**Background**
Laboratories portion acids, alcohols and cleaning solutions from stock bottles many times a day. Pouring into measuring cylinders is slow, spills, and exposes the user. They need a hand-operated, variable-volume bottle-top dispenser, supplied with its own 2 litre bottle. We expect to make 20,000 a year.

**Goals**
- Doses of 2.5 to 25 ml in 0.5 ml steps. The setting must not shift in use.
- Within 1% at 25 ml, after an adjustment that the user can make.
- Scale divisions at least 1.5 mm apart.
- At most 35 N of hand force with water, for a full dose in about 3 s.
- Air is cleared from the pump with no more than 2 ml of reagent lost.
- If the outlet is off for cleaning, pressing the pump must not squirt reagent.
- The outlet can be pointed anywhere round the tightened bottle.
- The pump's moving part comes out by hand for cleaning.

**Constraints**
- Fits GL45 bottle necks (45 × 4 thread, at least 24 mm from rim to shoulder), on bottles 200 to 300 mm deep from rim to floor.
- Vessels 120 mm across and 200 mm tall must stand under the outlet, beside the supplied bottle.
- On that bottle, never higher than 600 mm in use. Bottle at most 150 mm across.
- Under 450 g without the bottle.
- Reagents: water, ethanol, dilute acids except hydrofluoric, and bleach, with densities up to 2 g/cm³, at room temperature.
- Every piece bears steam sterilising at 121 °C, empty.

The maker is a laboratory-equipment firm with machining, plastics, sheet-metal and assembly departments and a toolroom. Trade suppliers provide castings, glass, rubber, wire goods, extrusions, blown ware and standard parts.

# The design

## Bore and stroke

A piston in a straight cylinder gives volume as bore area times stroke, so one linear scale serves the whole range. Two targets pull on the bore.

Each extra millimetre of stroke counts twice in the height, once in the parked pump and once when it is drawn. A 15 mm bore needs 141 mm of stroke and would stand about 636 mm high. A 24 mm bore needs only 55 mm, but its 0.5 ml divisions shrink to 1.1 mm.

I choose 18.4 mm. The area is 266 mm², the stroke 94.0 mm and a division 1.88 mm. The pump stands 447 mm high at rest and 541 mm drawn.

I allow 30 N on the sleeve. That is 30/266 = 0.113 MPa, so the liquid path is designed for 1.2 bar. The borosilicate cylinder has 1.65 mm of wall at its foot, and sees 0.12 × 9.2/1.65 = 0.7 MPa, where about 7 MPa is allowed. Knocks are its real danger, so a glass-filled PP guard surrounds it.

## Keeping rubber out of the reagent

Few rubbers suit every reagent, so none touches the liquid. The piston carries a PFA cup whose lip is 0.1 mm larger than the bore. An FKM O-ring on its dry side presses the lip outward.

The valve block is PTFE. Its flange seals on the bottle's rim, and the screwed-in valves seal on its flat floors without gaskets. PTFE cannot be injection moulded, and a moulded PFA block up to 37 mm thick would sink and void. The block is therefore turned from rod, then drilled and milled.

The collar traps the block's flange but does not grip its body, so the block can swivel after tightening.

## Valves that close by themselves

The intake valve is a 6 mm alumina ball on a cone. Alumina weighs 3.9 g/cm³ and sinks in the heaviest reagent; a PTFE ball at 2.2 would barely do so. The ball lifts 1.5 mm to the block's ceiling, where the riser is off centre and stays open.

The discharge ball is 5 mm and spring-loaded, so flow stops with the hand. The tantalum spring gives about 0.09 N/mm. At 2 mm of preload on a 3.5 mm seating circle it opens at 0.18/9.8 = 0.018 MPa, about 0.2 bar.

The other end of this spring pushes a second 5 mm ball toward the outlet. A pin in the spout's valve body holds that ball 1.2 mm off its seat. With that body removed, the spring shuts it.

## Priming back into the bottle

A PTFE rotor in the arm, 63.5 mm from the pump's axis, sends liquid either to the spout or back to the bottle. A quarter turn of the lever changes over, between two stops.

A valve at the spout's tip would purge the outlet tube too, but needs a second tube back along the arm. With the valve where it is, the tube beyond it holds 7.1 mm² × 106 mm = 0.75 ml, and only filling that can spill.

The rotor is 0.15 mm tight in its PFA barrel. Only two lands bear, which limits the turning force.

If the spout's tube or the rotor came out alone, the valve body would still hold the safety ball open, and pressing the pump would squirt reagent. So neither may come out by hand. A steel clip on the rotor's stem, above the barrel, keeps the rotor in. A 2 mm steel pin through the tightened tube nut, 1.6 mm deep in the valve body, is to keep the nut from turning. Thread takes 0.6 mm of that depth. On the solid 1 mm, a finger torque of 0.14 N m puts 140/3.9 = 36 N, or 36/(2 × 1) = 18 MPa, and PFA yields at about 14 MPa. A second pin, which isn't in the model yet, would halve this.

## A stop that lands on the marks

The volume is set by a stop that travels with the sleeve and meets a ring on the guard. A threaded adjuster would need 56 turns of a 1.5 mm pitch from one end of the range to the other. A plain sliding clamp is quick, but setting it 0.3 mm off costs 0.08 ml, or 3% of the smallest dose.

I use a sliding stop with pointed teeth, one per division, against a toothed rail. Tightening the knob draws it onto the nearest mark. A 30 N pull wedges the teeth apart with about 35 N. Finger torque of 0.14 N m turns the M4 thread and rubs the knob's face at about 4 mm radius, so it clamps with roughly 140/(0.5 + 0.3 × 4) = 80 N. One and a half turns back the stop off 1.05 mm, which clears teeth 0.76 mm high.

## Calibration that stays put

A screw between the piston and its seat shifts every setting alike, by 1 mm or 0.27 ml a turn, with 1.5 turns each way. The piston swivels on the screw, so twisting the sleeve does not turn it.

An off-centre cover with a hexagonal peg locks the screw at six positions a turn, in steps of 0.044 ml.

## Spout, cap and bottle

The spout is 164 mm from the axis. Its tip is 244 mm above the bench. The pulled cap swings 80° down on its tether and hangs beside the bottle, leaving a 74 mm radius clear round the spout.

The 130 mm PP bottle holds about 2.2 litres up to the neck. Its telescopic intake tube reaches 177 to 337 mm below the rim.

## Making 20,000 a year

- **PP housings, collar, sleeve and controls** are injection moulded. This asks for draft, mostly 2 mm walls, unscrewing cores for internal threads, and windows under the hooks.
- **Guard, stop ring, rail, inner stop and calibration screw** are moulded in PP with 30% glass.
- **Valve bodies** are moulded in PFA or ETFE. The rotor's barrel is reamed afterwards.
- **The piston seal** is moulded with stock, then its lip and skirt are turned.
- **The piston** is ETFE moulded over a stainless tube.
- **Rotor and block** are machined from PTFE rod.
- **The cylinder** is drawn glass with a ground foot and honed bore.
- **FEP tubes** are extruded and cut; the discharge tube is then bent hot.
- **The bottle** is extrusion blown, and the springs are coiled.
- **The rotor's clip** is stamped from spring steel sheet, and the nut's pin is cut from stainless wire.

Balls, O-rings, the M4 × 16 bolt and its threaded insert are bought.

## Order of assembly

1. Drop the collar over the block, press in the cylinder and screw on the guard.
2. Close the shells round the block, weld them, and fit the vent plug.
3. Screw in the loaded valves. Clip the rotor into its barrel, tighten the tube nut, drill through it into the valve body and press in the pin. Plug on the spout with its rotor and tubes, then add arm, valve cover with cap, and lever.
4. Lower the sleeve with its rail and stop over the guard. Lay the O-ring on the glass and screw on the stop ring.
5. Insert the piston with its seat, calibrate with water through a test hose on the intake valve, and snap in the cover.
6. Push on the return and intake tubes, then screw the dispenser on the bottle.

## Check against the brief

- **2.5 to 25 ml in 0.5 ml steps, held:** met, by one tooth per step.
- **1% at 25 ml:** to be tested. The lock resolves 0.044 ml, or 0.2%.
- **Divisions:** met, 1.88 mm against 1.5 mm.
- **Hand force:** to be tested. I estimate 24 N while pressing and 30 N at the end. The spring accounts for 5 N, and the jet from the 1.5 mm nozzle for 3 N at 25 ml in 3 s.
- **Priming loss:** met, under 1 ml of the 2 ml allowed, with the rotor's passage.
- **Outlet off:** not shown until the nut has its second pin. The safety ball closes when the valve body comes off with the spout, and the pinned nut and the clipped rotor are meant to come off by hand only together with that body. A worn tube or rotor therefore costs a valve body too. Tightness, and the tube's grip under its nut, are to be tested.
- **Pointing the outlet:** met, a full turn.
- **Cleaning:** met. The seat unscrews in eight turns and brings the piston with it.
- **GL45 and bottle depth:** met, 177 to 337 mm of reach for 200 to 300 mm, and the collar takes 20.5 of the neck's 24 mm.
- **Vessel room:** met, 148 mm across and 244 mm tall, for 120 and 200 mm.
- **Height and bottle width:** met, 541 and 130 mm, under 600 and 150 mm.
- **Mass:** about 400 g estimated, to be weighed.
- **Reagents and density:** met by the wetted materials and the alumina balls. The life of the steel core, clip and pin in acid and bleach vapour is to be tested.
- **121 °C:** the materials bear it; fits after repeated cycles are to be tested.
- **20,000 a year:** the processes suit it, but cycle times have yet to be set against machine hours. The block, turned and then milled, needs the most machining.

These weak spots stay open:

- Lifting takes about 15 N, and 22 N at the upper stop, which is more than the whole weighs below roughly 1.6 litres of water, so the other hand must hold the bottle, or a stroke can lift and drop it. It needs a holder or a weighted foot, unless the buyer agrees to two-handed use, which is still to be asked.
- Calibration shifts the scale but cannot stretch it, so a bore error remains at other settings. The honing tolerance must be set to limit it.
- The PP sleeve grows about 0.2 mm in 10 °C, worth 0.05 ml, so calibration belongs at working temperature.
- The scale has ticks of three lengths but no figures; the sleeve must get them before release.
- Strong alkalis attack tantalum, suspensions would harm the seats and lip, and syrupy liquids will pass the nozzle slowly; the instructions must warn of all three.

design.py (build123d, millimetres) builds the pieces and their assembly, and ends with product, the parts list, where each made piece names the folder of its shop programs. Its other words: bodies: what moves as one, the first standing still; joins: how the copies of a body hold; joints: a tree, each at 0 in the pose drawn; after: joints that move first; holds_by: the pair that keeps a setting, or hand, or load; stops: copies that meet at the end of a range; springs: their two ends; order: each copy with the way it comes from, and how far; show: about six seconds of the product at work; comes_out: pulls right out; seat: steadied by a rider; limbs: a latch, tab or flap that bends as part of its piece; yearly: how many are made in a year; spec: the ratings, loads, sizes and flows of such a product. Part 1 of 2:

FILE: design.py
import math

from build123d import *


DRAFT = 0.6
SLOPE = math.tan(math.radians(DRAFT))
WALL = 2
PLAY = 0.3  # moulded running fits, on the diameter
TIGHT = 0.08  # fits that a bead, pocket or clamp also holds, on the diameter
SNUG, SQUEEZE = 0.2, 0.3  # fits that seal or hold by themselves, on the diameter
FINE = 1  # pitch of the maker's own threads

# Bottle and collar: GL45 neck and GL45 cap
GL_D, GL_PITCH, GL_BORE, GL_LENGTH = 45, 4, 30, 16
BOTTLE_R, SHOULDER_Z, NECK_R, RIM_Z = 65, 166, 20.2, 240
BOTTLE_WALL = 2.5  # throughout, what the neck needs under its round thread, 1.35 deep
PUSH_UP, PUSH_UP_HALF, FOOT_X = 1.5, 30, 35
COLLAR_R, COLLAR_Z, COLLAR_H, COLLAR_LIP, COLLAR_LEAD, FLUTES = 27.5, 219.5, 22.5, 2.5, 6, 24

# Valve block, heights above the bottle's rim
BLOCK_R, FLANGE_R, FLANGE_H, FLOOR_H, BLOCK_H = 18.5, 21, 3, 41, 50
GROOVE_R, GROOVE_H, GROOVE_W = 17, 5.8, 2.2
BOSS_D, RELIEF_W, RELIEF_R = 28, 2, 13.3
PORT_D, PORT_CORE, PORT_THREAD, PORT_DEPTH, SPIGOT_L = 12, 11, 9, 12, 4
DUCT, RISER_D, RISER_X, SIDE_X, SOCKET_D, SOCKET_DEPTH, LINK_DEPTH, LINK_ROOM = 3, 3.5, 2.2, 10.5, 4.8, 8, 6, 0.5
VALVE_H, RETURN_H, VENT_H, SOCKET_MOUTH, MOUTH_ANGLE = 29.5, 19, 24, 6.4, 60
VENT_D, VENT_CORE, VENT_THREAD, VENT_DEPTH, VENT_X = 8, 7, 7.5, 11, -9.3
KEY_H, KEY_DEPTH = 34.5, 4

# Ball valves
INTAKE_BALL, INTAKE_BORE, INTAKE_CHAMBER, INTAKE_L, OLIVE_L, CREST_D, CREST_H = 6, 4, 8, 19, 14, 6.6, 7
BALL, CHAMBER, VALVE_L, NOSE_D, NOSE_L, SEAT_D, SEAT_L = 5, 7, 25.5, 9.5, 8, 7.6, 4
VALVE_HEX, LIFT, SAFETY_LIFT, OUTLET_D, OUTLET_L, SEAT_FLANGE = 10, 1.5, 1.2, 3.2, 2, 1.2
SPRING_D, SPRING_WIRE, SPRING_COILS, SPRING_PRELOAD = 3.9, 0.3, 17, 2

# Shells and arm
SHELL_R, SHELL_Z, SHELL_H, SEAM, LAP = 27, 242.5, 47.5, 0.3, 1.5
ARM_X, ARM_Z, ARM_H, ARM_HALF, ARM_WALL = 35, 250, 35, 13.5, 1.8
RAIL_NECK, RAIL_HEAD, RAIL_L, RAIL_FOOT, WINDOW_HALF, LATCH = 9.3, 11.2, 2.1, 2.1, 8, 0.8
KNEE_X, KNEE_SLANT, SPOUT_X, SPOUT_Z, BEND_R = 72, 31, 164, 272, 18
NOSE_OUT, NOSE_IN, NOSE_Z, BRIDGE_H, BRIDGE_X, NOSE_HALF = 22.5, 14.5, 257, 4, 169, 4.8
CLIP_GAP, CLIP_R, CLIP_FROM, CLIP_TO = 3.6, 16.2, 1, 13  # from the bend's centre
PLUG_D, PLUG_H = 16, 4.5

# Recirculation valve, heights from the discharge tube's axis
ROTOR_X, LEVER_Z, LEVER_R, LEVER_L, LEVER_H, LEVER_TURN = 63.5, 285.5, 7.8, 23, 10.5, 90
ROTOR_D, ROTOR_TIGHT, BARREL_R, BARREL_WALL, BARREL_TOP, BARREL_BOTTOM = 10, 0.15, 7.5, 1.5, 6, -20.5
HEAD_D, HEAD_H, ROTOR_BOTTOM, LAND_HALF, WAIST_D, WAIST_FROM = 12, 2, -20.3, 4.5, 9.4, -15.5
STEM_D, STEM_FLAT, STEM_TOP, CHANNEL_DEPTH, HUB_H = 9, 3.2, 21, 2.2, 4.6
LUG_R, LUG_ANGLE, LUG_H, BEAD, NECK_TOP, NECK_W, FINGER_T, FINGER_HALF = 6.7, 45, 2.5, 0.3, 16.5, 2, 1.3, 1.5
HOOK_H, HOOK_HALF, CATCH_H, BARB = 8, 3.5, 5.8, 0.4
UNION_D, UNION_FROM, UNION_TO, UNION_CONE, NUT_R, NUT_L, LINK_END = 10, 9, 15, 3, 6.8, 10, -9.5
PIN_D, PIN_L, PIN_X, PIN_FLOOR = 2, 3, 12.5, 3.4  # locks the tube nut
RETAIN_R, RETAIN_T, RETAIN_Z, RETAIN_D, RETAIN_MOUTH = 6, 0.8, 6.2, 7, 6.3  # the rotor's clip

# Tubes, cap and tether
TUBE_D, TUBE_WALL, TIP_Z, RETURN_L = 5, 1, 250, 60
NOZZLE_D, NOZZLE_L, NOZZLE_TIP, NOZZLE_BORE, NOZZLE_SHANK = 4.1, 5.5, 3.2, 1.5, 5
DIP_D, DIP_WALL, DIP_L, DIP_SET, DIP_MOST = 7.6, 0.8, 170, 225, 330
GLAND_SOCKET, GLAND_LIP, CAP_TIGHT, CAP_BAND = 10, 4, 0.1, 1.5
CAP_Z, CAP_H, CAP_R, CAP_TIP_R, CAP_NECK_R = 238.5, 17, 4.6, 3.7, 4
TETHER_Z, TETHER_T, TETHER_W, RING_R, KNUCKLE_R, KNUCKLE_W = 253.5, 1.2, 2, 8.5, 3.3, 4.5
COVER_X, COVER_H, PIVOT_X = 73, 9.5, 78
PIVOT_D, KNUCKLE_MOUTH, SWING = 3, 2.4, 80

# Pump: bore area x stroke is the volume
BORE, GLASS_D, FOOT_D, FOOT_L, GUARD_D, BELL_D, BELL_H = 18.4, 22, 21.7, 10, 27, 33, 11.5
LEAST_ML, MOST_ML, STEP_ML, SET_ML = 2.5, 25, 0.5, 20
PER_ML = 1000 / (math.pi / 4 * BORE**2)
STOP_R, STOP_THREAD, STOP_LIP = 17.5, 10, 2
CORD, SQUEEZED, CUSHION_BORE, ENERGISER_BORE = 2, 1.6, 19, 13.5  # O-rings
PISTON_D, CORE_D, CORE_WALL = 18.1, 12, 1
STUB_D, STUB_L, STUB_CATCH, STUB_SLITS, SWIVEL_DEPTH, SWIVEL_GROOVE = 14, 11, 9, 6, 12, 14.9
SEAL_H, SEAL_FLOOR, SEAL_BORE, SEAL_CATCH, LIP_TIGHT, LIP_Z = 11, 2, 16.9, 9, 0.1, 5.5

# Sleeve, heights from its lower end; the slot looks along its own x
SLEEVE_R, SLEEVE_Z, SLEEVE_H, SLEEVE_THREAD, SLEEVE_PITCH, SLOT_ANGLE = 24.2, 294.5, 137, 11, 1.5, -58
SLEEVE_BORE_R, THREAD_D = 20.9, 49
SLOT_W, SLOT_FROM, SLOT_TO = 5, 4, 108
SCALE_H, TICK_W, TICK_DEPTH, TICK_FROM, TICK_TO = 17.5, 0.6, 0.3, 12, (15.2, 17, 20.5)
TRACK_HALF, TRACK_X, TRACK_H, TOOTH_H, TOOTH_TOP, END_ROOM = 6, 19.3, 116, 0.8, 0.1, 1
SLIDER_X, SLIDER_HALF, TONGUE_DOWN, TONGUE_UP, KNOB_TURN = 14.8, 7, 5, 6.5, 540
REBATE_X, REBATE_Y, TOE_T = 19.7, 4, 0.9
COIL_D, COIL_WIRE, COIL_TURNS, COIL_L, COIL_FREE = 4.8, 0.35, 4, 6.5, 13
BOLT_D, BOLT_PITCH, BOLT_L, BOLT_HEX, BOLT_HEAD, INSERT_D, INSERT_L = 4, 0.7, 16, 7, 2.8, 5, 6  # ISO 4017 M4
POINTER_T, KNOB_R, KNOB_L = 2.5, 6, 11
SEAT_R, SEAT_H, SEAT_CEILING, DISC_D, DISC_T, DISC_X, DISC_ANGLE = 27.5, 15.5, 12.5, 19.5, 1.3, 5.5, -27
PRY_X, PRY_D = 9.5, 2
LEG_OUT, LEG_T, LEG_HALF, LEG_L, RAMP = 2.2, 0.8, 1.2, 2.6, 0.24
ADJUST_D, ADJUST_L, ADJUST_HEX, ADJUST_ROOM, ADJUST_DROP = 8, 16.5, 4, 1.5, 3.5

# Worked out
FLOOR_Z = RIM_Z + FLOOR_H
STROKE = MOST_ML * PER_ML
TOOTH = STEP_ML * PER_ML
RELEASE = BOLT_PITCH * KNOB_TURN / 360
SLIDER_LOW = SCALE_H - SLIDER_HALF
SLIDER_HIGH = SLIDER_LOW + (MOST_ML - LEAST_ML) * PER_ML
SLIDER_Z = SLEEVE_Z + SLIDER_LOW + (MOST_ML - SET_ML) * PER_ML
STOP_Z = SLEEVE_Z + SCALE_H + STROKE
GLASS_L = GUARD_L = STOP_Z + STOP_THREAD - FLOOR_Z
SEAT_Z = SLEEVE_Z + SLEEVE_H
ADJUST_Z = SEAT_Z - ADJUST_DROP - ADJUST_ROOM - WALL
PISTON_L = ADJUST_Z - FLOOR_Z - SEAL_FLOOR
CORE_L = PISTON_L - SWIVEL_DEPTH
PIVOT_Z = ARM_Z + COVER_H
STOP_FACE = TRACK_X - TOOTH_H
MOUTH_DEPTH = SOCKET_MOUTH / 2 / math.tan(math.radians(MOUTH_ANGLE / 2))
KNOB_X = SLEEVE_R + POINTER_T + 0.3
BEND_X, BEND_Z = SPOUT_X - BEND_R, SPOUT_Z - BEND_R
VALVE_X = BLOCK_R - PORT_DEPTH
INLET_H, OUTLET_H = RIM_Z + VALVE_H - SPOUT_Z, RIM_Z + RETURN_H - SPOUT_Z
INLET_MOUTH, INLET_FLOOR = VALVE_X + VALVE_L - NOSE_L - ROTOR_X, VALVE_X + VALVE_L + 1.5 - ROTOR_X
COVER_T = SPOUT_Z + BARREL_BOTTOM - ARM_Z
PLUG_L = SHELL_R - BLOCK_R + VENT_THREAD - 0.5
LINK_L = ROTOR_X + LINK_END - BLOCK_R + LINK_DEPTH - 2 * LINK_ROOM
RETURN_TUBE, LOWER_TUBE = (TUBE_D, TUBE_WALL, RETURN_L, 45), (DIP_D + 0.4 + 2 * DIP_WALL, DIP_WALL, DIP_L - GLAND_LIP, 30)
INTAKE_CENTRE = -LIFT - INTAKE_BALL / 2
BALL_CENTRE = SEAT_L - DUCT + BALL / math.sqrt(2)
SAFETY_CENTRE = VALVE_L - OUTLET_L + OUTLET_D / 2 - BALL / math.sqrt(2) - SAFETY_LIFT
SPRING_SEAT = math.sqrt((BALL / 2) ** 2 - (SPRING_D / 2 - SPRING_WIRE) ** 2)
SPRING_L = SAFETY_CENTRE - BALL_CENTRE - 2 * SPRING_SEAT
DIP_Z = RIM_Z + PORT_DEPTH - INTAKE_L
UP = (Align.CENTER, Align.CENTER, Align.MIN)
DOWN = (Align.CENTER, Align.CENTER, Align.MAX)


def outline(points, on=Plane.XY):
    """A face through (x, y) or (x, y, corner radius) points."""
    clockwise = sum((b[0] - a[0]) * (b[1] + a[1]) for a, b in zip(points, (*points[1:], points[0]))) > 0
    with BuildSketch(on) as sketch:
        Polygon(*[p[:2] for p in points[::-1 if clockwise else 1]], align=None)
        for x, y, *radius in points:
            if radius:
                fillet(sketch.vertices().sort_by_distance((x, y, 0))[0], *radius)
    return sketch.sketch


def spin(*points, on=Plane.XZ, mode=Mode.ADD):
    """Revolves an outline of (radius, height) points."""
    return revolve(outline(points, on), Axis(on.origin, on.y_dir), mode=mode)


def prism(*points, half, mode=Mode.ADD):
    """Extrudes an outline of (x, z) points to both sides."""
    return extrude(outline(points, Plane.XZ.offset(-half)), 2 * half, mode=mode)


def along_x(z):
    return Plane((0, 0, z), x_dir=(0, 0, 1), z_dir=(0, 1, 0))


def drill(at, way, d, depth, point=False):
    """A hole with a flat floor, or with a 118 degree point beyond its depth."""
    side = Plane(at, z_dir=way).x_dir
    tip = depth + point * d / 2 / math.tan(math.radians(59))
    spin((0, 0), (d / 2, 0), (d / 2, depth), (0, tip), on=Plane(at, x_dir=side, z_dir=side.cross(Vector(way))), mode=Mode.SUBTRACT)


def flutes(count, radius, low, high):
    """Grip scoops, whose floors run from the (r, z) point low through high."""
    lean = math.degrees(math.atan2(high[0] - low[0], high[1] - low[1]))
    with PolarLocations(0, count), Locations(Location((low[0], 0, low[1]), (0, lean, 0))):
        Cylinder(radius, math.dist(low, high) + 1, align=(Align.MIN, Align.CENTER, Align.MIN), mode=Mode.SUBTRACT)


def sector(radius, start, end, height, mode=Mode.ADD):
    Cylinder(radius, height, arc_size=end - start, rotation=(0, 0, start), align=None, mode=mode)


def tube(d, wall, length, slant=0):
    """A tube from z = 0 up; a slanted lower end is open toward +x."""
    with BuildPart() as part:
        Cylinder(d / 2, length, align=UP)
        Cylinder(d / 2 - wall, length, align=UP, mode=Mode.SUBTRACT)
        if slant:
            split(bisect_by=Plane((-d / 2, 0, 0)).rotated((0, -slant, 0)))
    return part.part


def bottle_form(w):
    """All that lies deeper than w inside the blow mould."""
    mitre, thread_z = w * math.tan(math.pi / 8), RIM_Z - GL_LENGTH
    with BuildPart() as part:
        spin((0, w), (BOTTLE_R - w, w, 8 - w), (BOTTLE_R - w, SHOULDER_Z - mitre, 28 - w), (NECK_R - w, SHOULDER_Z + BOTTLE_R - NECK_R - mitre, 5 + w), (NECK_R - w, thread_z - 2 + mitre),
             (GL_D / 2 - w, thread_z + mitre), (GL_D / 2 - w, RIM_Z - w, 2 - w / 2), (0, RIM_Z - w))
        # The push-up lifts the pinch-off seam clear of the bench; it runs out at both sides
        prism((-FOOT_X, w), (FOOT_X, w), (PUSH_UP_HALF, PUSH_UP + w, 8), (-PUSH_UP_HALF, PUSH_UP + w, 8), half=BOTTLE_R, mode=Mode.SUBTRACT)
    return part.part


def make_bottle():
    with BuildPart() as part:
        add(bottle_form(0))
        add(bottle_form(BOTTLE_WALL), mode=Mode.SUBTRACT)
        drill((0, 0, RIM_Z), (0, 0, -1), GL_BORE, 2 * BOTTLE_WALL)
    return part.part


def make_collar():
    rim = RIM_Z - COLLAR_Z
    lip, neck_r = rim + FLANGE_H, SHELL_R - WALL - 0.3
    with BuildPart() as part:
        spin((GL_D / 2 + 1.3, 0), (COLLAR_R, 0, 0.8), (COLLAR_R - 0.6, COLLAR_H, 0.6), (neck_r, COLLAR_H, 0.4), (neck_r - 0.1, lip + COLLAR_LIP),
             (BLOCK_R + PLAY, lip + COLLAR_LIP), (BLOCK_R + PLAY, lip), (FLANGE_R + 0.6, lip, 0.5), (FLANGE_R + 0.6, rim + 1), (GL_D / 2, rim), (GL_D / 2, COLLAR_LEAD), (GL_D / 2 + 1, COLLAR_LEAD - 1))
        flutes(FLUTES, 5, (COLLAR_R - 0.5, 1.5), (COLLAR_R - 1.2, COLLAR_H))
    return part.part


def make_valve_block():
    socket_r = (FOOT_D - SNUG) / 2
    with BuildPart() as part:
        spin((0, 0), (FLANGE_R, 0), (FLANGE_R, FLANGE_H), (BLOCK_R, FLANGE_H), (BLOCK_R, GROOVE_H), (GROOVE_R, GROOVE_H), (GROOVE_R, GROOVE_H + GROOVE_W),
             (BLOCK_R, GROOVE_H + GROOVE_W), (BLOCK_R, FLOOR_H), (RELIEF_R, FLOOR_H), (RELIEF_R, FLOOR_H + RELIEF_W), (BOSS_D / 2, FLOOR_H + RELIEF_W),
             (BOSS_D / 2, BLOCK_H - 0.7), (BOSS_D / 2 - 0.7, BLOCK_H), (socket_r + 0.5, BLOCK_H), (socket_r, BLOCK_H - 1), (socket_r, FLOOR_H), (0, FLOOR_H))
        for mouth, way in (((0, 0, 0), (0, 0, 1)), ((BLOCK_R, 0, VALVE_H), (-1, 0, 0))):
            drill(mouth, way, PORT_D, PORT_THREAD)
            drill(mouth, way, PORT_CORE, PORT_DEPTH)
        # The riser is off centre, so that the lifted intake ball can't cover it
        drill((RISER_X, 0, 0), (0, 0, 1), RISER_D, BLOCK_H)
        drill((BLOCK_R, 0, VALVE_H), (-1, 0, 0), DUCT, BLOCK_R - RISER_X, point=True)
        # Return duct
        drill((BLOCK_R, 0, RETURN_H), (-1, 0, 0), SOCKET_D, LINK_DEPTH)
        drill((BLOCK_R, 0, RETURN_H), (-1, 0, 0), DUCT, BLOCK_R - SIDE_X, point=True)
        drill((SIDE_X, 0, 0), (0, 0, 1), SOCKET_D, SOCKET_DEPTH)
        drill((SIDE_X, 0, 0), (0, 0, 1), DUCT, RETURN_H + 1, point=True)
        for mouth, way in (((SIDE_X, 0, 0), (0, 0, 1)), ((BLOCK_R, 0, RETURN_H), (-1, 0, 0))):
            with Locations(Plane(mouth, z_dir=way)):
                Cone(SOCKET_MOUTH / 2, 0, MOUTH_DEPTH, align=UP, mode=Mode.SUBTRACT)
        # Vent, and the hole for the rear shell's key
        drill((-BLOCK_R, 0, VENT_H), (1, 0, 0), VENT_D, VENT_THREAD)
        drill((-BLOCK_R, 0, VENT_H), (1, 0, 0), VENT_CORE, VENT_DEPTH)
        drill((VENT_X, 0, 0), (0, 0, 1), DUCT, VENT_H, point=True)
        drill((-BLOCK_R, 0, KEY_H), (1, 0, 0), VENT_CORE, KEY_DEPTH)
    return part.part


def drafted_disc(radius, low, high, corner=0):
    """Half a cylinder on +x, whose flat faces lean in from the seam; corner rounds its upper edge."""
    lean = SHELL_R * SLOPE
    with BuildPart() as part:
        prism((0, low), (SHELL_R, low + lean), (SHELL_R, high - lean), (0, high), half=SHELL_R + 1)
        Cylinder(radius, 3 * SHELL_H, mode=Mode.INTERSECT)
        if corner:
            fillet([e for e in part.faces().sort_by(Axis.Z)[-1].edges() if e.geom_type != GeomType.LINE], corner)
    return part.part


def half_shell():
    """Its rib lies in the block's groove and keeps the collar on."""
    rib = RIM_Z + GROOVE_H - SHELL_Z + 0.25
    with BuildPart() as part:
        add(drafted_disc(SHELL_R, 0, SHELL_H, 2.5))
        chamfer(part.faces().sort_by(Axis.X)[0].edges(), SEAM)
        add(drafted_disc(SHELL_R - WALL, -1, rib, 0.4), mode=Mode.SUBTRACT)
        add(drafted_disc(SHELL_R - WALL, rib + GROOVE_W - 0.5, SHELL_H - WALL, 0.8), mode=Mode.SUBTRACT)
        drill((0, 0, 0), (0, 0, 1), 2 * GROOVE_R + PLAY, SHELL_H / 2)
        drill((0, 0, SHELL_H), (0, 0, -1), BELL_D + 0.5, SHELL_H / 2)
    return part.part


def laps(extra, way):
    """The tongues that locate the welded seam."""
    with BuildPart() as part:
        with GridLocations(0, 2 * SHELL_R - 1.5 * WALL, 1, 2), Locations((way * (LAP + extra) / 2, 0, SHELL_H / 2 + 1.5)):
            Box(LAP + extra, WALL / 2 + extra, SHELL_H - 12 + extra)
    return part.part


def make_front_shell():
    face = Plane.YZ.offset(ARM_X).shift_origin((ARM_X, 0, ARM_Z + ARM_H / 2 - SHELL_Z))
    with BuildPart() as part:
        add(half_shell())
        with BuildSketch(face):
            RectangleRounded(2 * ARM_HALF, ARM_H, 0.6)
        extrude(amount=SHELL_R - 5.5 - ARM_X, taper=-DRAFT)
        add(drafted_disc(SHELL_R - WALL, ARM_Z - SHELL_Z - 1, SHELL_H - 2 * WALL), mode=Mode.SUBTRACT)
        # Rails for the arm
        with BuildSketch(face):
            Rectangle(2 * RAIL_HEAD, ARM_H - 2 * RAIL_FOOT)
        extrude(amount=2 * RAIL_L, taper=DRAFT)
        with Locations(face), GridLocations(2 * (RAIL_NECK + 1), 0, 2, 1):
            Box(2, ARM_H, RAIL_L, align=UP, mode=Mode.SUBTRACT)
        with BuildSketch(face.offset(-WALL)):
            RectangleRounded(2 * (ARM_HALF - WALL), ARM_H - 2 * WALL, 0.8)
        extrude(amount=-ARM_X / 2, taper=-DRAFT, mode=Mode.SUBTRACT)
        with BuildSketch(face.offset(2 * RAIL_L)):
            RectangleRounded(2 * WINDOW_HALF, ARM_H - 4 * WALL, 1)
        extrude(amount=-ARM_X / 2, taper=-DRAFT, mode=Mode.SUBTRACT)
        add(laps(0.1, 1), mode=Mode.SUBTRACT)
    return part.part


def make_rear_shell():
    r, tip = VENT_CORE / 2 - 0.1, BLOCK_R - KEY_DEPTH + 0.5
    with BuildPart() as part:
        add(half_shell())
        add(laps(0, -1))
        drill((SHELL_R, 0, RIM_Z + VENT_H - SHELL_Z), (-1, 0, 0), VENT_D + PLAY, 2 * WALL)
        # This hollow peg keys the shells to the block
        spin((r - 1.1, tip), (r - 0.05, tip), (r + 0.1, SHELL_R - 1), (r - 1.25, SHELL_R - 1), on=along_x(RIM_Z + KEY_H - SHELL_Z))
    return part.part


def make_vent_plug():
    r = VENT_D / 2
    with BuildPart() as part:
        spin((r - 1.8, -PLUG_L), (r - 0.6, -PLUG_L), (r, 0.6 - PLUG_L), (r, 0), (PLUG_D / 2, 0.25), (PLUG_D / 2 - 0.3, PLUG_H, 2), (PLUG_D / 2 - 3, PLUG_H), (PLUG_D / 2 - 3.5, WALL + 0.5, 0.6),
             (0.75, WALL + 0.5), (0.75, 0.8), (r - 2, 0.5, 0.4))
        with Locations((0, 0, WALL + 0.5)):
            Box(1.8, PLUG_D - 4, PLUG_H, align=UP, mode=Mode.SUBTRACT)  # coin slot
    return part.part


def hexagon(across_flats, low, high, mode=Mode.ADD):
    with BuildSketch(Plane.XY.offset(low)) as sketch:
        RegularPolygon(across_flats / 2, 6, major_radius=False)
    extrude(sketch.sketch, high - low, taper=DRAFT, mode=mode)


def ball_guides(ball, low, high):
    with PolarLocations(0, 4, 45):
        add(prism((ball / 2 + 0.2, low), (ball / 2 + 1.3, low), (ball / 2 + 1.3, high), (ball / 2 + 0.3, high), half=0.5, mode=Mode.PRIVATE))


def make_intake_valve():
    apex, end, olive = INTAKE_CENTRE - INTAKE_BALL / math.sqrt(2), -INTAKE_L - OLIVE_L, DIP_D / 2 - DIP_WALL
    start, stop, r = -SPIGOT_L, -PORT_DEPTH - 0.5, INTAKE_CHAMBER / 2
    with BuildPart() as part:
        spin((0, 0), (PORT_CORE / 2 - 0.1, 0), (PORT_CORE / 2 - 0.1, start), (PORT_D / 2, start - 0.6), (PORT_D / 2, stop), (olive - 0.1, stop),
             (olive - 0.1, end + CREST_H), (CREST_D / 2, end + CREST_H), (CREST_D / 2, end + CREST_H - 1), (olive - 0.2, end), (0, end))
        hexagon(VALVE_HEX, stop, -INTAKE_L)
        spin((0, 0), (r, 0), (r - 0.1, apex + r - 0.1), (INTAKE_BORE / 2, apex + INTAKE_BORE / 2), (INTAKE_BORE / 2 - 0.25, end), (0, end), mode=Mode.SUBTRACT)
        ball_guides(INTAKE_BALL, apex + r - 1, -0.5)
    return part.part


def make_discharge_valve():
    start, r, throat, socket = SPIGOT_L, CHAMBER / 2, VALVE_L - OUTLET_L, SEAT_L + PLAY
    cone = throat - (r - 0.2 - OUTLET_D / 2)
    with BuildPart() as part:
        spin((0, SEAT_FLANGE), (PORT_CORE / 2 - 0.1, SEAT_FLANGE), (PORT_CORE / 2 - 0.1, start), (PORT_D / 2, start + 0.6), (PORT_D / 2, PORT_DEPTH + 0.5), (NOSE_D / 2 + 0.1, PORT_DEPTH + 0.5),
             (NOSE_D / 2 + 0.1, VALVE_L - NOSE_L), (NOSE_D / 2, VALVE_L - 1), (NOSE_D / 2 - 0.4, VALVE_L), (0, VALVE_L))
        hexagon(VALVE_HEX, PORT_DEPTH + 0.5, VALVE_L - NOSE_L)
        spin((0, 0), (SEAT_D / 2, 0), (SEAT_D / 2, socket), (r, socket), (r - 0.2, cone), (OUTLET_D / 2, throat), (OUTLET_D / 2, VALVE_L), (0, VALVE_L), mode=Mode.SUBTRACT)
        ball_guides(BALL, cone + 0.7, socket)
    return part.part


def make_valve_seat():
    """The valve clamps its flange on the port's floor, so that nothing gets round the ball."""
    r, flange = (SEAT_D + TIGHT) / 2, (PORT_CORE - PLAY) / 2
    with BuildPart() as part:
        spin((DUCT / 2, 0), (flange, 0), (flange, SEAT_FLANGE), (r, SEAT_FLANGE), (r, SEAT_L - 0.5), (r - 0.2, SEAT_L), (DUCT, SEAT_L), (DUCT / 2, SEAT_L - DUCT / 2))
    return part.part


def make_ball(d):
    with BuildPart() as part:
        Sphere(d / 2)
    return part.part


def make_valve_spring():
    # The coil is drawn as its envelope
    return tube(SPRING_D, SPRING_WIRE, SPRING_L)


def recirculation_ducts():
    """Inlet, return and outlet with their sockets; the probe in the inlet holds the safety ball open."""
    r, probe, socket = (NOSE_D - SQUEEZE) / 2, VALVE_X + SAFETY_CENTRE + BALL / 2 - ROTOR_X, (TUBE_D - SQUEEZE) / 2
    link, union = LINK_END - LINK_DEPTH, UNION_TO + UNION_CONE
    with BuildPart() as part:
        spin((0, INLET_MOUTH), (r + 0.6, INLET_MOUTH), (r + 0.3, INLET_MOUTH + 1), (r + 0.25, INLET_FLOOR - 5), (r, INLET_FLOOR - 4), (r - 0.03, INLET_FLOOR), (0.75, INLET_FLOOR), (0.65, probe), (0, probe), on=along_x(INLET_H))
        spin((0, INLET_FLOOR), (DUCT / 2 + 0.15, INLET_FLOOR), (DUCT / 2 - 0.15, 0), (DUCT / 2, UNION_FROM), (socket, UNION_FROM), (socket, union - 0.6), (socket + 0.2, union), (0, union), on=along_x(0))
        spin((0, link), (socket + 0.4, link), (socket, link + 1), (socket, LINK_END), (DUCT / 2, LINK_END), (DUCT / 2, 0), (0, 0), on=along_x(OUTLET_H))
    return part.part


def make_recirculation_body():
    """Its mouth stops on the discharge valve's hexagon. The barrel's thin wall springs on the rotor."""
    boss, union, waist, head = NOSE_D / 2 + 1.8, UNION_TO + UNION_CONE, ROTOR_D / 2 + BARREL_WALL, ROTOR_BOTTOM + HEAD_H
    with BuildPart() as part:
        spin((0, BARREL_BOTTOM), (BARREL_R - 0.4, BARREL_BOTTOM), (BARREL_R, BARREL_BOTTOM + 0.7), (BARREL_R, BARREL_BOTTOM + CATCH_H), (BARREL_R - 0.5, BARREL_BOTTOM + CATCH_H),
             (BARREL_R - 0.5, BARREL_BOTTOM + HOOK_H), (waist, BARREL_BOTTOM + HOOK_H + 1.5), (waist, BARREL_TOP), (0, BARREL_TOP))
        spin((0, INLET_MOUTH), (boss, INLET_MOUTH), (boss, INLET_FLOOR + 1), (boss - 2.5, INLET_FLOOR + 2.5), (0, INLET_FLOOR + 2.5), on=along_x(INLET_H))
        spin((0, INLET_FLOOR), (3.5, INLET_FLOOR), (3.5, 0), (UNION_D / 2, 0), (UNION_D / 2, UNION_TO - 0.6), (UNION_D / 2 - 0.8, UNION_TO), (TUBE_D / 2 + 0.8, union), (0, union), on=along_x(0))
        spin((0, LINK_END - LINK_DEPTH), (4.3, LINK_END - LINK_DEPTH), (4.3, 0), (0, 0), on=along_x(OUTLET_H))
        add(recirculation_ducts(), mode=Mode.SUBTRACT)
        spin((0, BARREL_BOTTOM), ((HEAD_D + PLAY) / 2, BARREL_BOTTOM), ((HEAD_D + PLAY) / 2, head), (ROTOR_D / 2, head), (ROTOR_D / 2, BARREL_TOP), (0, BARREL_TOP), mode=Mode.SUBTRACT)
        # The nut's pin ends short of the tube's socket
        drill((PIN_X, 0, NUT_R), (0, 0, -1), PIN_D - TIGHT, NUT_R - PIN_FLOOR)
    return part.part


def rotor_profile():
    """(radius, height) from the stem's end to the head. Only two lands bear, so that the tight plug still turns by a finger."""
    stem, land, waist = STEM_D / 2, (ROTOR_D + ROTOR_TIGHT) / 2, WAIST_D / 2
    return [(stem - 0.5, STEM_TOP), (stem, STEM_TOP - 0.8), (stem, LAND_HALF + 2), (land, LAND_HALF), (land, -LAND_HALF), (waist, -LAND_HALF - 1), (waist, WAIST_FROM + 1), (land, WAIST_FROM),
            (land, ROTOR_BOTTOM + HEAD_H), (HEAD_D / 2, ROTOR_BOTTOM + HEAD_H), (HEAD_D / 2, ROTOR_BOTTOM)]


def make_rotor():
    """It goes in from below: its head is shut in between the barrel and the valve cover. With the cover off, its clip keeps it in."""
    with BuildPart() as part:
        spin((0, STEM_TOP), *rotor_profile(), (0, ROTOR_BOTTOM))
        with Locations((0, 0, NECK_TOP - NECK_W)):
            add(tube(STEM_D, BEAD + 0.1, NECK_W), mode=Mode.SUBTRACT)
        with Locations((0, 0, RETAIN_Z - 0.05)):
            add(tube(ROTOR_D, (ROTOR_D - RETAIN_D) / 2, RETAIN_T + 0.1), mode=Mode.SUBTRACT)
        # The cross hole leads to the spout; a quarter turn on, the channel leads back to the bottle
        drill((-ROTOR_D, 0, 0), (1, 0, 0), DUCT, 2 * ROTOR_D)
        with BuildSketch(Plane.XZ.offset(ROTOR_D / 2 - CHANNEL_DEPTH)), Locations((0, OUTLET_H / 2)):
            SlotCenterToCenter(-OUTLET_H, DUCT, rotation=90)
        extrude(amount=ROTOR_D, mode=Mode.SUBTRACT)
        with Locations((0, 0, LEVER_Z - SPOUT_Z)), PolarLocations(STEM_FLAT, 2, 90):
            Box(STEM_D, STEM_D, STEM_TOP, align=(Align.MIN, Align.CENTER, Align.MIN), mode=Mode.SUBTRACT)
    return part.part


def make_retaining_clip():
    """It snaps into the rotor's groove from the side, and is too wide for the barrel's bore."""
    with BuildPart() as part:
        Cylinder(RETAIN_R, RETAIN_T, align=UP)
        Cylinder(RETAIN_D / 2 + 0.05, RETAIN_T, align=UP, mode=Mode.SUBTRACT)
        Box(2 * RETAIN_R, RETAIN_MOUTH, RETAIN_T, align=(Align.MIN, Align.CENTER, Align.MIN), mode=Mode.SUBTRACT)
    return part.part


def both_sides(*points):
    """An outline that is symmetric about x, from its points on +y."""
    return outline([*points, *[(x, -y, *radius) for x, y, *radius in points[::-1]]])


def lever_side(inset):
    prism((-LEVER_R, 0), (LEVER_L + 1, 0), (LEVER_L + 1, LEVER_H - 4.8 - inset), (6, LEVER_H - inset, 40), (-LEVER_R, LEVER_H - inset), half=LEVER_R, mode=Mode.INTERSECT)


def make_lever():
    r, neck, end = STEM_D / 2, SPOUT_Z + NECK_TOP - LEVER_Z, SPOUT_Z + STEM_TOP - LEVER_Z
    with BuildPart() as pocket:
        extrude(both_sides((2, 2.7), (7, 2.7), (LEVER_L - 2.2, 1.1, 0.6)), LEVER_H, taper=1)
        lever_side(WALL)
    with BuildPart() as part:
        extrude(both_sides((-6.6, 6.8, 5.9), (4.5, 6.8, 5), (8.5, 4.6, 5), (LEVER_L, 2.8, 2.6)), LEVER_H + 1)
        draft(part.faces().filter_by(Axis.Z, reverse=True), Plane.XY, 2)
        lever_side(0)
        fillet([e for e in part.edges() if e.bounding_box().min.Z > 1], 1.5)
        Cylinder(LEVER_R, 1.5, align=UP)
        with Locations((0, 0, -LUG_H)), PolarLocations(0, 2, 90):
            sector(LUG_R, -LUG_ANGLE / 2, LUG_ANGLE / 2, LUG_H)
        drill((0, 0, 0), (0, 0, -1), STEM_D + 0.4, LUG_H)
        with BuildSketch(Plane.XY.offset(end)):
            Circle(r)
            Rectangle(2 * STEM_D, 2 * STEM_FLAT, mode=Mode.INTERSECT)
        extrude(amount=-end, taper=-DRAFT, mode=Mode.SUBTRACT)
        add(pocket.part, mode=Mode.SUBTRACT)
        # This free finger snaps into the stem's neck, and lets go at a pull
        prism((r - 0.05, end + 1.5), (r - 0.05, neck + 0.02), (r - BEAD, neck - 0.15), (r - BEAD, neck - 0.5), (r + 0.2, 0.8), (r + FINGER_T, 0.8), (r + FINGER_T + 0.3, end + 1.5), half=FINGER_HALF)
    return part.part


def make_tube_nut():
    """Its cone squeezes the socket onto the tube, with room left to draw up."""
    mouth, floor = UNION_TO - UNION_FROM - 1, UNION_TO - UNION_FROM - 1 + UNION_CONE + 0.8
    with BuildPart() as part:
        spin((UNION_D / 2, 0), (NUT_R, 0), (NUT_R - 0.3, NUT_L - 3), (TUBE_D / 2 + 2.2, NUT_L), (TUBE_D / 2 + PLAY / 2, NUT_L), (TUBE_D / 2 + PLAY / 2, floor),
             (TUBE_D / 2 + 0.56, floor), (UNION_D / 2 - 1.1, mouth + 1), (UNION_D / 2, mouth + 0.3))
        flutes(12, 1, (NUT_R - 0.3, 1), (NUT_R - 0.7, NUT_L))
        # Drilled once the nut is tight, for the pin that locks it
        drill((-NUT_R, 0, PIN_X - UNION_FROM - 1), (1, 0, 0), PIN_D - TIGHT, NUT_R)
    return part.part


def make_nut_pin():
    with BuildPart() as part:
        spin((0, 0), (PIN_D / 2 - 0.3, 0), (PIN_D / 2, 0.3), (PIN_D / 2, PIN_L), (0, PIN_L))
    return part.part


def arm_plan(inset):
    """The arm seen from above, narrowing to the nose and drafted upward."""
    side = [(ARM_X - 5, ARM_HALF + 0.35), (KNEE_X, ARM_HALF - 1.1, 300), (BEND_X, NOSE_HALF + 0.4, 150), (SPOUT_X + 10, NOSE_HALF - 0.2)]
    points = [(x - ARM_X, way * (y - inset), *r) for way in (-1, 1) for x, y, *r in side[::-way]]
    with BuildPart() as part:
        extrude(outline(points, Plane.XY.offset(-1)), ARM_H + 4, taper=DRAFT)
    return part.part


def arm_side(inset):
    """All that lies under the arm's back and behind its nose."""
    x, z, r = BEND_X - ARM_X, BEND_Z - ARM_Z, NOSE_OUT - inset
    crown = Vector(x, z) + Vector(0, r).rotate(Axis.Z, -5)
    with BuildPart() as part:
        with BuildSketch(Plane.XZ.offset(-2 * ARM_HALF)):
            with BuildLine():
                ThreePointArc((-1, ARM_H - inset), (x / 2, ARM_H - 3.4 - inset), crown)
                RadiusArc(crown, (x + r, z), r)
                Polyline((x + r, z), (x + r, -1), (-1, -1), (-1, ARM_H - inset))
            make_face()
        extrude(amount=4 * ARM_HALF, dir=(0, -1, 0))
        split(bisect_by=Plane.YZ.rotated((0, DRAFT, 0)).offset(0.05))
    return part.part


def arm_room():
    return arm_plan(ARM_WALL) & arm_side(ARM_WALL)


def arm_underside():
    """All that lies under the arm's lower edge."""
    x, z, tip = BEND_X - ARM_X, BEND_Z - ARM_Z, NOSE_Z - ARM_Z
    knee, belly = KNEE_X - ARM_X, z + NOSE_IN
    with BuildPart() as part:
        prism((-60, 0), (knee, 0, 4), (knee + belly * math.tan(math.radians(KNEE_SLANT)), belly, 4), (x, belly), (x, tip), (x + 80, tip), (x + 80, -60), (-60, -60), half=60)
        with Locations((x, 0, z)):
            Cylinder(NOSE_IN, 120, rotation=(90, 0, 0))
    return part.part


def make_arm():
    hub, top = ROTOR_X - ARM_X, LEVER_Z - ARM_Z - 0.2
    seat, rib_h = top - HUB_H, ARM_H - ARM_WALL / 2
    with BuildPart() as window:
        add(arm_plan(ARM_WALL))
        with Locations((BEND_X - ARM_X, 0, NOSE_Z + BRIDGE_H - ARM_Z)):
            Box(40, 40, 40, align=(Align.MIN, Align.CENTER, Align.MIN), mode=Mode.INTERSECT)
    # These ribs slide down behind the front shell's rails
    with BuildPart() as ribs:
        prism((-1, 0), (RAIL_L - rib_h * SLOPE, 0), (RAIL_L, rib_h), (-1, rib_h), half=ARM_HALF - 1)
        extrude(outline([(-5, -RAIL_NECK - 0.45), (5, -RAIL_NECK - 0.45), (5, RAIL_NECK + 0.45), (-5, RAIL_NECK + 0.45)]), ARM_H, taper=DRAFT, mode=Mode.SUBTRACT)
    # Two barbs latch under the rails; the walls are spread to lift the arm off
    with BuildPart() as catches:
        ledge = RAIL_FOOT - 0.1
        extrude(outline([(RAIL_HEAD, 0), (RAIL_NECK + 0.2, 0), (RAIL_NECK - LATCH, ledge - 0.4), (RAIL_NECK - LATCH, ledge), (RAIL_HEAD, ledge)], Plane.YZ.offset(0.1)), RAIL_L - 0.5)
        mirror(about=Plane.XZ)
    # The tube's bend snaps over two lugs under the window, which carry the pull on the cap
    with BuildPart() as clip:
        x, gap, root = BEND_X - ARM_X, CLIP_GAP / 2, NOSE_HALF - 1
        spin((NOSE_IN, root), (NOSE_IN, TUBE_D / 2 + 0.05), (CLIP_R - 0.2, gap), (CLIP_R, gap), (CLIP_R + 1.5, root), on=Plane.XY.offset(BEND_Z - ARM_Z).shift_origin((x, 0, BEND_Z - ARM_Z)))
        mirror(about=Plane.XZ)
        prism((x + CLIP_FROM, BEND_Z - ARM_Z), (x + CLIP_TO, BEND_Z - ARM_Z), (x + CLIP_TO, ARM_H), (x + CLIP_FROM, ARM_H), half=ARM_HALF, mode=Mode.INTERSECT)
    with BuildPart() as part:
        add(arm_plan(0) & arm_side(0))
        fillet([e for f in part.faces().filter_by(GeomType.CYLINDER) for e in f.edges() if e.geom_type != GeomType.LINE], 0.7)
        # The bridge stands proud of the nose
        with Locations((0, 0, NOSE_Z - ARM_Z)):
            add(extrude(both_sides((SPOUT_X - ARM_X, NOSE_HALF - 0.4), (BRIDGE_X - ARM_X, NOSE_HALF - 0.4, 1.5)), BRIDGE_H, taper=2, mode=Mode.PRIVATE))
        add([arm_room() - ribs.part, arm_underside(), window.part], mode=Mode.SUBTRACT)
        add([catches.part, clip.part])
        # The lever's boss
        spin((0, seat), (LEVER_R, seat), (LEVER_R + 0.4, top - 2.6), (LEVER_R + 0.4, top, 0.4), (0, top), on=Plane.XZ.shift_origin((hub, 0, 0)))
        drill((hub, 0, top), (0, 0, -1), STEM_D + PLAY, top - seat)
        # The lever's lugs run in these notches
        with Locations((hub, 0, top - LUG_H)), PolarLocations(0, 2, 90):
            sector(LUG_R + PLAY, -LEVER_TURN - LUG_ANGLE / 2, LUG_ANGLE / 2, LUG_H, Mode.SUBTRACT)
    return part.part


def hook_windows():
    """The room under the barbs of the valve cover's hooks."""
    hub, catch = ROTOR_X - ARM_X, COVER_T + CATCH_H + PLAY
    with BuildPart() as part:
        spin((BARREL_R - 2, 0), (BARREL_R + 0.15, 0), (BARREL_R + 0.05, catch), (BARREL_R - 1.6, catch), on=Plane.XZ.shift_origin((hub, 0, 0)))
        prism((hub - HOOK_HALF - 0.4, 0), (hub + HOOK_HALF + 0.4, 0), (hub + HOOK_HALF, catch), (hub - HOOK_HALF, catch), half=ARM_HALF, mode=Mode.INTERSECT)
    return part.part


def make_valve_cover():
    hub, knee, pivot = ROTOR_X - ARM_X, COVER_X - ARM_X, PIVOT_X - ARM_X
    lean, tip, r = COVER_H * math.tan(math.radians(KNEE_SLANT)), COVER_T + HOOK_H, PIVOT_D / 2 + 0.6
    # Two hooks snap into the groove round the rotor's barrel
    with BuildPart() as hooks:
        spin((BARREL_R - BARB, 0), (BARREL_R + 1.4, 0), (BARREL_R + 1.1, tip), (BARREL_R + 0.1, tip), (BARREL_R - BARB, tip - 1.2), on=Plane.XZ.shift_origin((hub, 0, 0)))
        prism((hub - HOOK_HALF, 0), (hub + HOOK_HALF, 0), (hub + HOOK_HALF - 0.3, tip), (hub - HOOK_HALF + 0.3, tip), half=ARM_HALF, mode=Mode.INTERSECT)
    with BuildPart() as part:
        prism((2 * RAIL_L + 0.5, 0), (knee, 0), (knee + lean, COVER_H), (knee + lean - WALL, COVER_H), (knee - 1, COVER_T), (2 * RAIL_L + 0.5, COVER_T), half=ARM_HALF)
        add(arm_plan(ARM_WALL + PLAY), mode=Mode.INTERSECT)
        add(hooks.part)
        add(hook_windows(), mode=Mode.SUBTRACT)
        # The tether swings on a pin between two cheeks, as far as the back of their slot
        prism((pivot - r - 0.1, COVER_H - 4.5), (pivot - r, COVER_H + r, r - 0.2), (pivot + r, COVER_H + r, r - 0.2), (pivot + r, COVER_H), half=KNUCKLE_W / 2 + WALL)
        with Locations(Location((pivot, 0, COVER_H), (0, SWING, 0))):
            Box(3 * COVER_H, KNUCKLE_W + PLAY, 2 * (PIVOT_Z - TETHER_Z), mode=Mode.SUBTRACT)
            Cylinder(PIVOT_D / 2, KNUCKLE_W + WALL, rotation=(90, 0, 0))
    return part.part


def make_discharge_tube():
    with BuildPart() as part:
        with BuildLine(Plane.XZ):
            FilletPolyline((ROTOR_X + UNION_FROM - SPOUT_X, 0), (0, 0), (0, TIP_Z - SPOUT_Z), radius=BEND_R)
        with BuildSketch(Plane.XY.offset(TIP_Z - SPOUT_Z)):
            Circle(TUBE_D / 2)
            Circle(TUBE_D / 2 - TUBE_WALL, mode=Mode.SUBTRACT)
        sweep()
    return part.part


def make_nozzle():
    neck, shank = (TUBE_D + 0.04) / 2 - TUBE_WALL, (TUBE_D + SQUEEZE) / 2 - TUBE_WALL  # its bead lies beyond the cap's band
    with BuildPart() as part:
        spin((NOZZLE_BORE / 2, -NOZZLE_L), (NOZZLE_TIP / 2, -NOZZLE_L), (NOZZLE_D / 2, 0), (neck, 0), (neck, CAP_BAND + 0.5), (shank, CAP_BAND + 1.2), (shank, NOZZLE_SHANK - 0.8),
             (shank - 0.25, NOZZLE_SHANK), (NOZZLE_BORE / 2 + 0.05, NOZZLE_SHANK))
    return part.part


def make_closure_cap():
    """A narrow parallel band seals and grips on the tube, whose end stops on a shoulder."""
    neck, tip, r, bead = TETHER_Z - CAP_Z, TIP_Z - CAP_Z, (TUBE_D - CAP_TIGHT) / 2, TETHER_Z - CAP_Z + TETHER_T + 0.2
    with BuildPart() as part:
        spin((0, 0), (CAP_TIP_R, 0, 1), (CAP_R, neck - 0.1), (CAP_NECK_R, neck - 0.1), (CAP_NECK_R, bead), (CAP_NECK_R + 0.35, bead), (CAP_NECK_R - 0.3, CAP_H), (r + 0.6, CAP_H), (r + 0.3, tip + CAP_BAND + 0.8),
             (r, tip + CAP_BAND), (r, tip + CAP_BAND - 0.5), (r + 0.12, tip + 0.6), (r + 0.12, tip), (NOZZLE_D / 2 + 0.1, tip), (NOZZLE_D / 2 - 0.1, WALL, 0.5), (0, WALL))
    return part.part


def knuckle_eye(width=KNUCKLE_W):
    """The bore for the valve cover's pin, and the mouth that snaps over it."""
    half, r = KNUCKLE_MOUTH / 2, (PIVOT_D + PLAY) / 2
    with BuildPart() as part:
        Cylinder(r, width, rotation=(90, 0, 0))
        prism((-half, 0), (half, 0), (half, -r), (r, -KNUCKLE_R), (-r, -KNUCKLE_R), (-half, -r), half=width / 2)
    return part.part


def make_tether():
    """Hinged at its origin, so that the pulled cap falls away from the spout."""
    reach, drop, r, heel = SPOUT_X - PIVOT_X, TETHER_Z - PIVOT_Z, (PIVOT_D + PLAY) / 2, KNUCKLE_R + 1.5
    with BuildPart() as part:
        with BuildSketch(Plane.XY.offset(drop)) as flat:
            add(both_sides((heel, KNUCKLE_W / 2), (4 * KNUCKLE_R, TETHER_W / 2), (reach, TETHER_W / 2)))
            with Locations((reach, 0)):
                Circle(RING_R)
            fillet([v for v in flat.vertices() if reach / 2 < v.X < reach], 3)
        extrude(amount=TETHER_T)
        Cylinder(KNUCKLE_R, KNUCKLE_W, rotation=(90, 0, 0))
        prism((r, drop), (heel, drop), (heel, drop + TETHER_T), (KNUCKLE_R + 0.3, drop + TETHER_T, 1), (KNUCKLE_R, 0), (0, 0), (r, -KNUCKLE_R), half=KNUCKLE_W / 2)
        add(knuckle_eye(), mode=Mode.SUBTRACT)
        drill((reach, 0, drop), (0, 0, 1), 2 * CAP_NECK_R + 0.1, TETHER_T)
    return part.part


def make_return_link():
    return tube(TUBE_D, TUBE_WALL, LINK_L)


def make_return_tube():
    return tube(*RETURN_TUBE)


def make_upper_intake_tube():
    return tube(DIP_D, DIP_WALL, DIP_L)


def make_lower_intake_tube():
    return tube(*LOWER_TUBE)


def make_tube_gland():
    """A barb holds it on the lower intake tube; its thin end seals and grips on the upper one."""
    socket, grip, top = (LOWER_TUBE[0] - TIGHT) / 2, (DIP_D - SNUG) / 2, GLAND_SOCKET + GLAND_LIP
    with BuildPart() as part:
        spin((socket + 0.4, 0), (socket + 1.3, 0), (socket + 1.1, GLAND_SOCKET + 0.5), (grip + 1.25, GLAND_SOCKET + 1.5), (grip + 1.05, top), (grip, top), (grip + 0.2, top - 0.6),
             (grip + 0.4, GLAND_SOCKET), (socket - 0.05, GLAND_SOCKET), (socket, 4.5), (socket - 0.15, 4.2), (socket + 0.02, 3), (socket + 0.05, 0.8))
    return part.part


def make_cylinder():
    """Its foot is ground to fit the block; its mouth leads the lip in."""
    with BuildPart() as part:
        spin((BORE / 2, 0), (FOOT_D / 2 - 0.3, 0), (FOOT_D / 2, 0.8), (FOOT_D / 2, FOOT_L), (GLASS_D / 2, FOOT_L), (GLASS_D / 2, GLASS_L), (BORE / 2 + 0.3, GLASS_L), (BORE / 2, GLASS_L - 1))
    return part.part


def make_guard():
    r, waist, boss = GUARD_D / 2, GLASS_D / 2 + PLAY, BLOCK_H - FLOOR_H + 0.5
    mouth = waist + GUARD_L / 2 * SLOPE
    with BuildPart() as part:
        spin((BOSS_D / 2, 0), (BELL_D / 2, 0), (BELL_D / 2, BELL_H, 1), (r, BELL_H), (r, GUARD_L - 0.6), (r - 0.6, GUARD_L), (mouth, GUARD_L), (waist, GUARD_L / 2), (mouth, boss), (BOSS_D / 2, boss))
    return part.part


def make_stop_ring():
    """It seats on the guard's end, and holds the glass down through an O-ring, which also keeps its thread loaded."""
    r, recess, ceiling = GUARD_D / 2, CUSHION_BORE / 2 + CORD + PLAY, STOP_THREAD + SQUEEZED
    top = ceiling + STOP_LIP
    with BuildPart() as part:
        spin((r, 0), (STOP_R, 0), (STOP_R, 2.5), (r + 2.8, 3.5), (r + 2.6, top, 1), (BORE / 2 + 1, top), (BORE / 2 + PLAY, ceiling + 0.5), (BORE / 2 + PLAY, ceiling), (recess, ceiling), (recess, STOP_THREAD), (r, STOP_THREAD))
        flutes(6, 1.5, (r + 2, 4), (r + 1.7, top))  # for the mounting tool
    return part.part


def make_o_ring(bore):
    with BuildPart() as part:
        Torus((bore + CORD) / 2, CORD / 2)
    return part.part


def sleeve_bore(z):
    return SLEEVE_BORE_R + z * SLOPE


def make_sleeve():
    top, guide = SLEEVE_H + SLEEVE_THREAD, (GUARD_D + PLAY) / 2
    with BuildPart() as ticks:
        for n in range(round(LEAST_ML / STEP_ML), round(MOST_ML / STEP_ML) + 1):
            with Locations((0, -TICK_FROM, SCALE_H + STROKE - n * TOOTH)):
                Box(SLEEVE_R, TICK_TO[(n % 2 == 0) + (n % 10 == 0)] - TICK_FROM, TICK_W, align=(Align.MIN, Align.MAX, Align.CENTER))
        Cylinder(SLEEVE_R - TICK_DEPTH, top, align=UP, mode=Mode.SUBTRACT)
    with BuildPart() as part:
        spin((guide, 0), (SLEEVE_R, 0, 1.5), (SLEEVE_R, SLEEVE_H - 3.5, 2), (SEAT_R - 0.2, SLEEVE_H - 1.2), (SEAT_R - 0.2, SLEEVE_H), (THREAD_D / 2, SLEEVE_H), (THREAD_D / 2, top - 0.6),
             (THREAD_D / 2 - 0.6, top), (sleeve_bore(top), top), (sleeve_bore(WALL), WALL), (guide, WALL))
        with Locations((SLEEVE_BORE_R - 1, 0, SLOT_FROM)):
            Box(SLEEVE_R, SLOT_W, SLOT_TO - SLOT_FROM, align=(Align.MIN, Align.CENTER, Align.MIN), mode=Mode.SUBTRACT)
        add(ticks.part, mode=Mode.SUBTRACT)
    return part.part


def teeth(heights, root, way):
    """Points of a row of pointed teeth, one division apart, that stand from x = root; they draw the slider onto the nearest mark."""
    tip = root + way * TOOTH_H * (1 - TOOTH_TOP / TOOTH)
    return [(root, heights[0] - TOOTH / 2), *[(x, z + dz) for z in heights for x, dz in ((tip, -TOOTH_TOP / 2), (tip, TOOTH_TOP / 2), (root, TOOTH / 2))]]

def make_toothed_rail():
    heights = [SLIDER_LOW + (n + 0.5) * TOOTH for n in range(-4, round((MOST_ML - LEAST_ML) / STEP_ML) + 4)]
    foot, low, high = WALL + PLAY, SLIDER_LOW - TONGUE_DOWN, SLIDER_HIGH + TONGUE_UP
    with BuildPart() as part:
        prism((TRACK_X, foot), *teeth(heights, TRACK_X, -1), (TRACK_X, TRACK_H), (SLEEVE_R, TRACK_H), (SLEEVE_R, foot), half=TRACK_HALF)
        spin((0, 0), (sleeve_bore(0), 0), (sleeve_bore(TRACK_H), TRACK_H), (0, TRACK_H), mode=Mode.INTERSECT)
        # The lower lug carries the stop's load on the slot's end; the upper one has room along the slot
        for start, end, fit in ((SLOT_FROM, low, SQUEEZE), (high + WALL, SLOT_TO - END_ROOM, TIGHT)):
            prism((TRACK_X + 1, start), (TRACK_X + 4, start), (TRACK_X + 4, end), (TRACK_X + 1, end), half=(SLOT_W + fit) / 2)
        with Locations((TRACK_X, 0, low)):
            Box(12, SLOT_W, high - low, align=UP, mode=Mode.SUBTRACT)
        # The pointer's toes run in this smooth rebate
        with Locations((REBATE_X, 0, low - PLAY)):
            Box(WALL, REBATE_Y, high - low + 2 * PLAY, align=(Align.MAX, Align.MAX, Align.MIN), mode=Mode.SUBTRACT)
    return part.part


def tongues(start, end, y0, y1, inset=0):
    """They run in the slot, above and below the bolt and its spring, and taper from x = start."""
    clear = (COIL_D + PLAY) / 2
    for z0, z1 in ((clear + inset, TONGUE_UP - inset), (inset - TONGUE_DOWN, -clear - inset)):
        extrude(outline([(y0, z0), (y1, z0), (y1, z1), (y0, z1)], Plane.YZ.offset(start)), end - start, taper=DRAFT)


def make_inner_stop():
    """Its tongues fill the slot beside the pointer's, and so keep those hooked."""
    with BuildPart() as part:
        prism((SLIDER_X, -SLIDER_HALF), (STOP_FACE, -SLIDER_HALF), *teeth([n * TOOTH for n in range(-3, 4)], STOP_FACE, 1), (STOP_FACE, SLIDER_HALF), (SLIDER_X, SLIDER_HALF), half=TRACK_HALF)
        with Locations((STOP_FACE, -REBATE_Y, 0)):
            Box(WALL, REBATE_Y + SLOT_W / 2, 2 * SLIDER_HALF, align=(Align.MIN, Align.MIN, Align.CENTER), mode=Mode.SUBTRACT)
        tongues(STOP_FACE, STOP_FACE + 4.5, 0.05, (SLOT_W - PLAY) / 2)
        with BuildSketch(Plane.YZ.offset(SLIDER_X)):
            RegularPolygon((BOLT_HEX - TIGHT) / 2, 6, major_radius=False, rotation=30)
        extrude(amount=BOLT_HEAD, mode=Mode.SUBTRACT)
        drill((SLIDER_X, 0, 0), (1, 0, 0), BOLT_D + 0.2, 10)
    return part.part
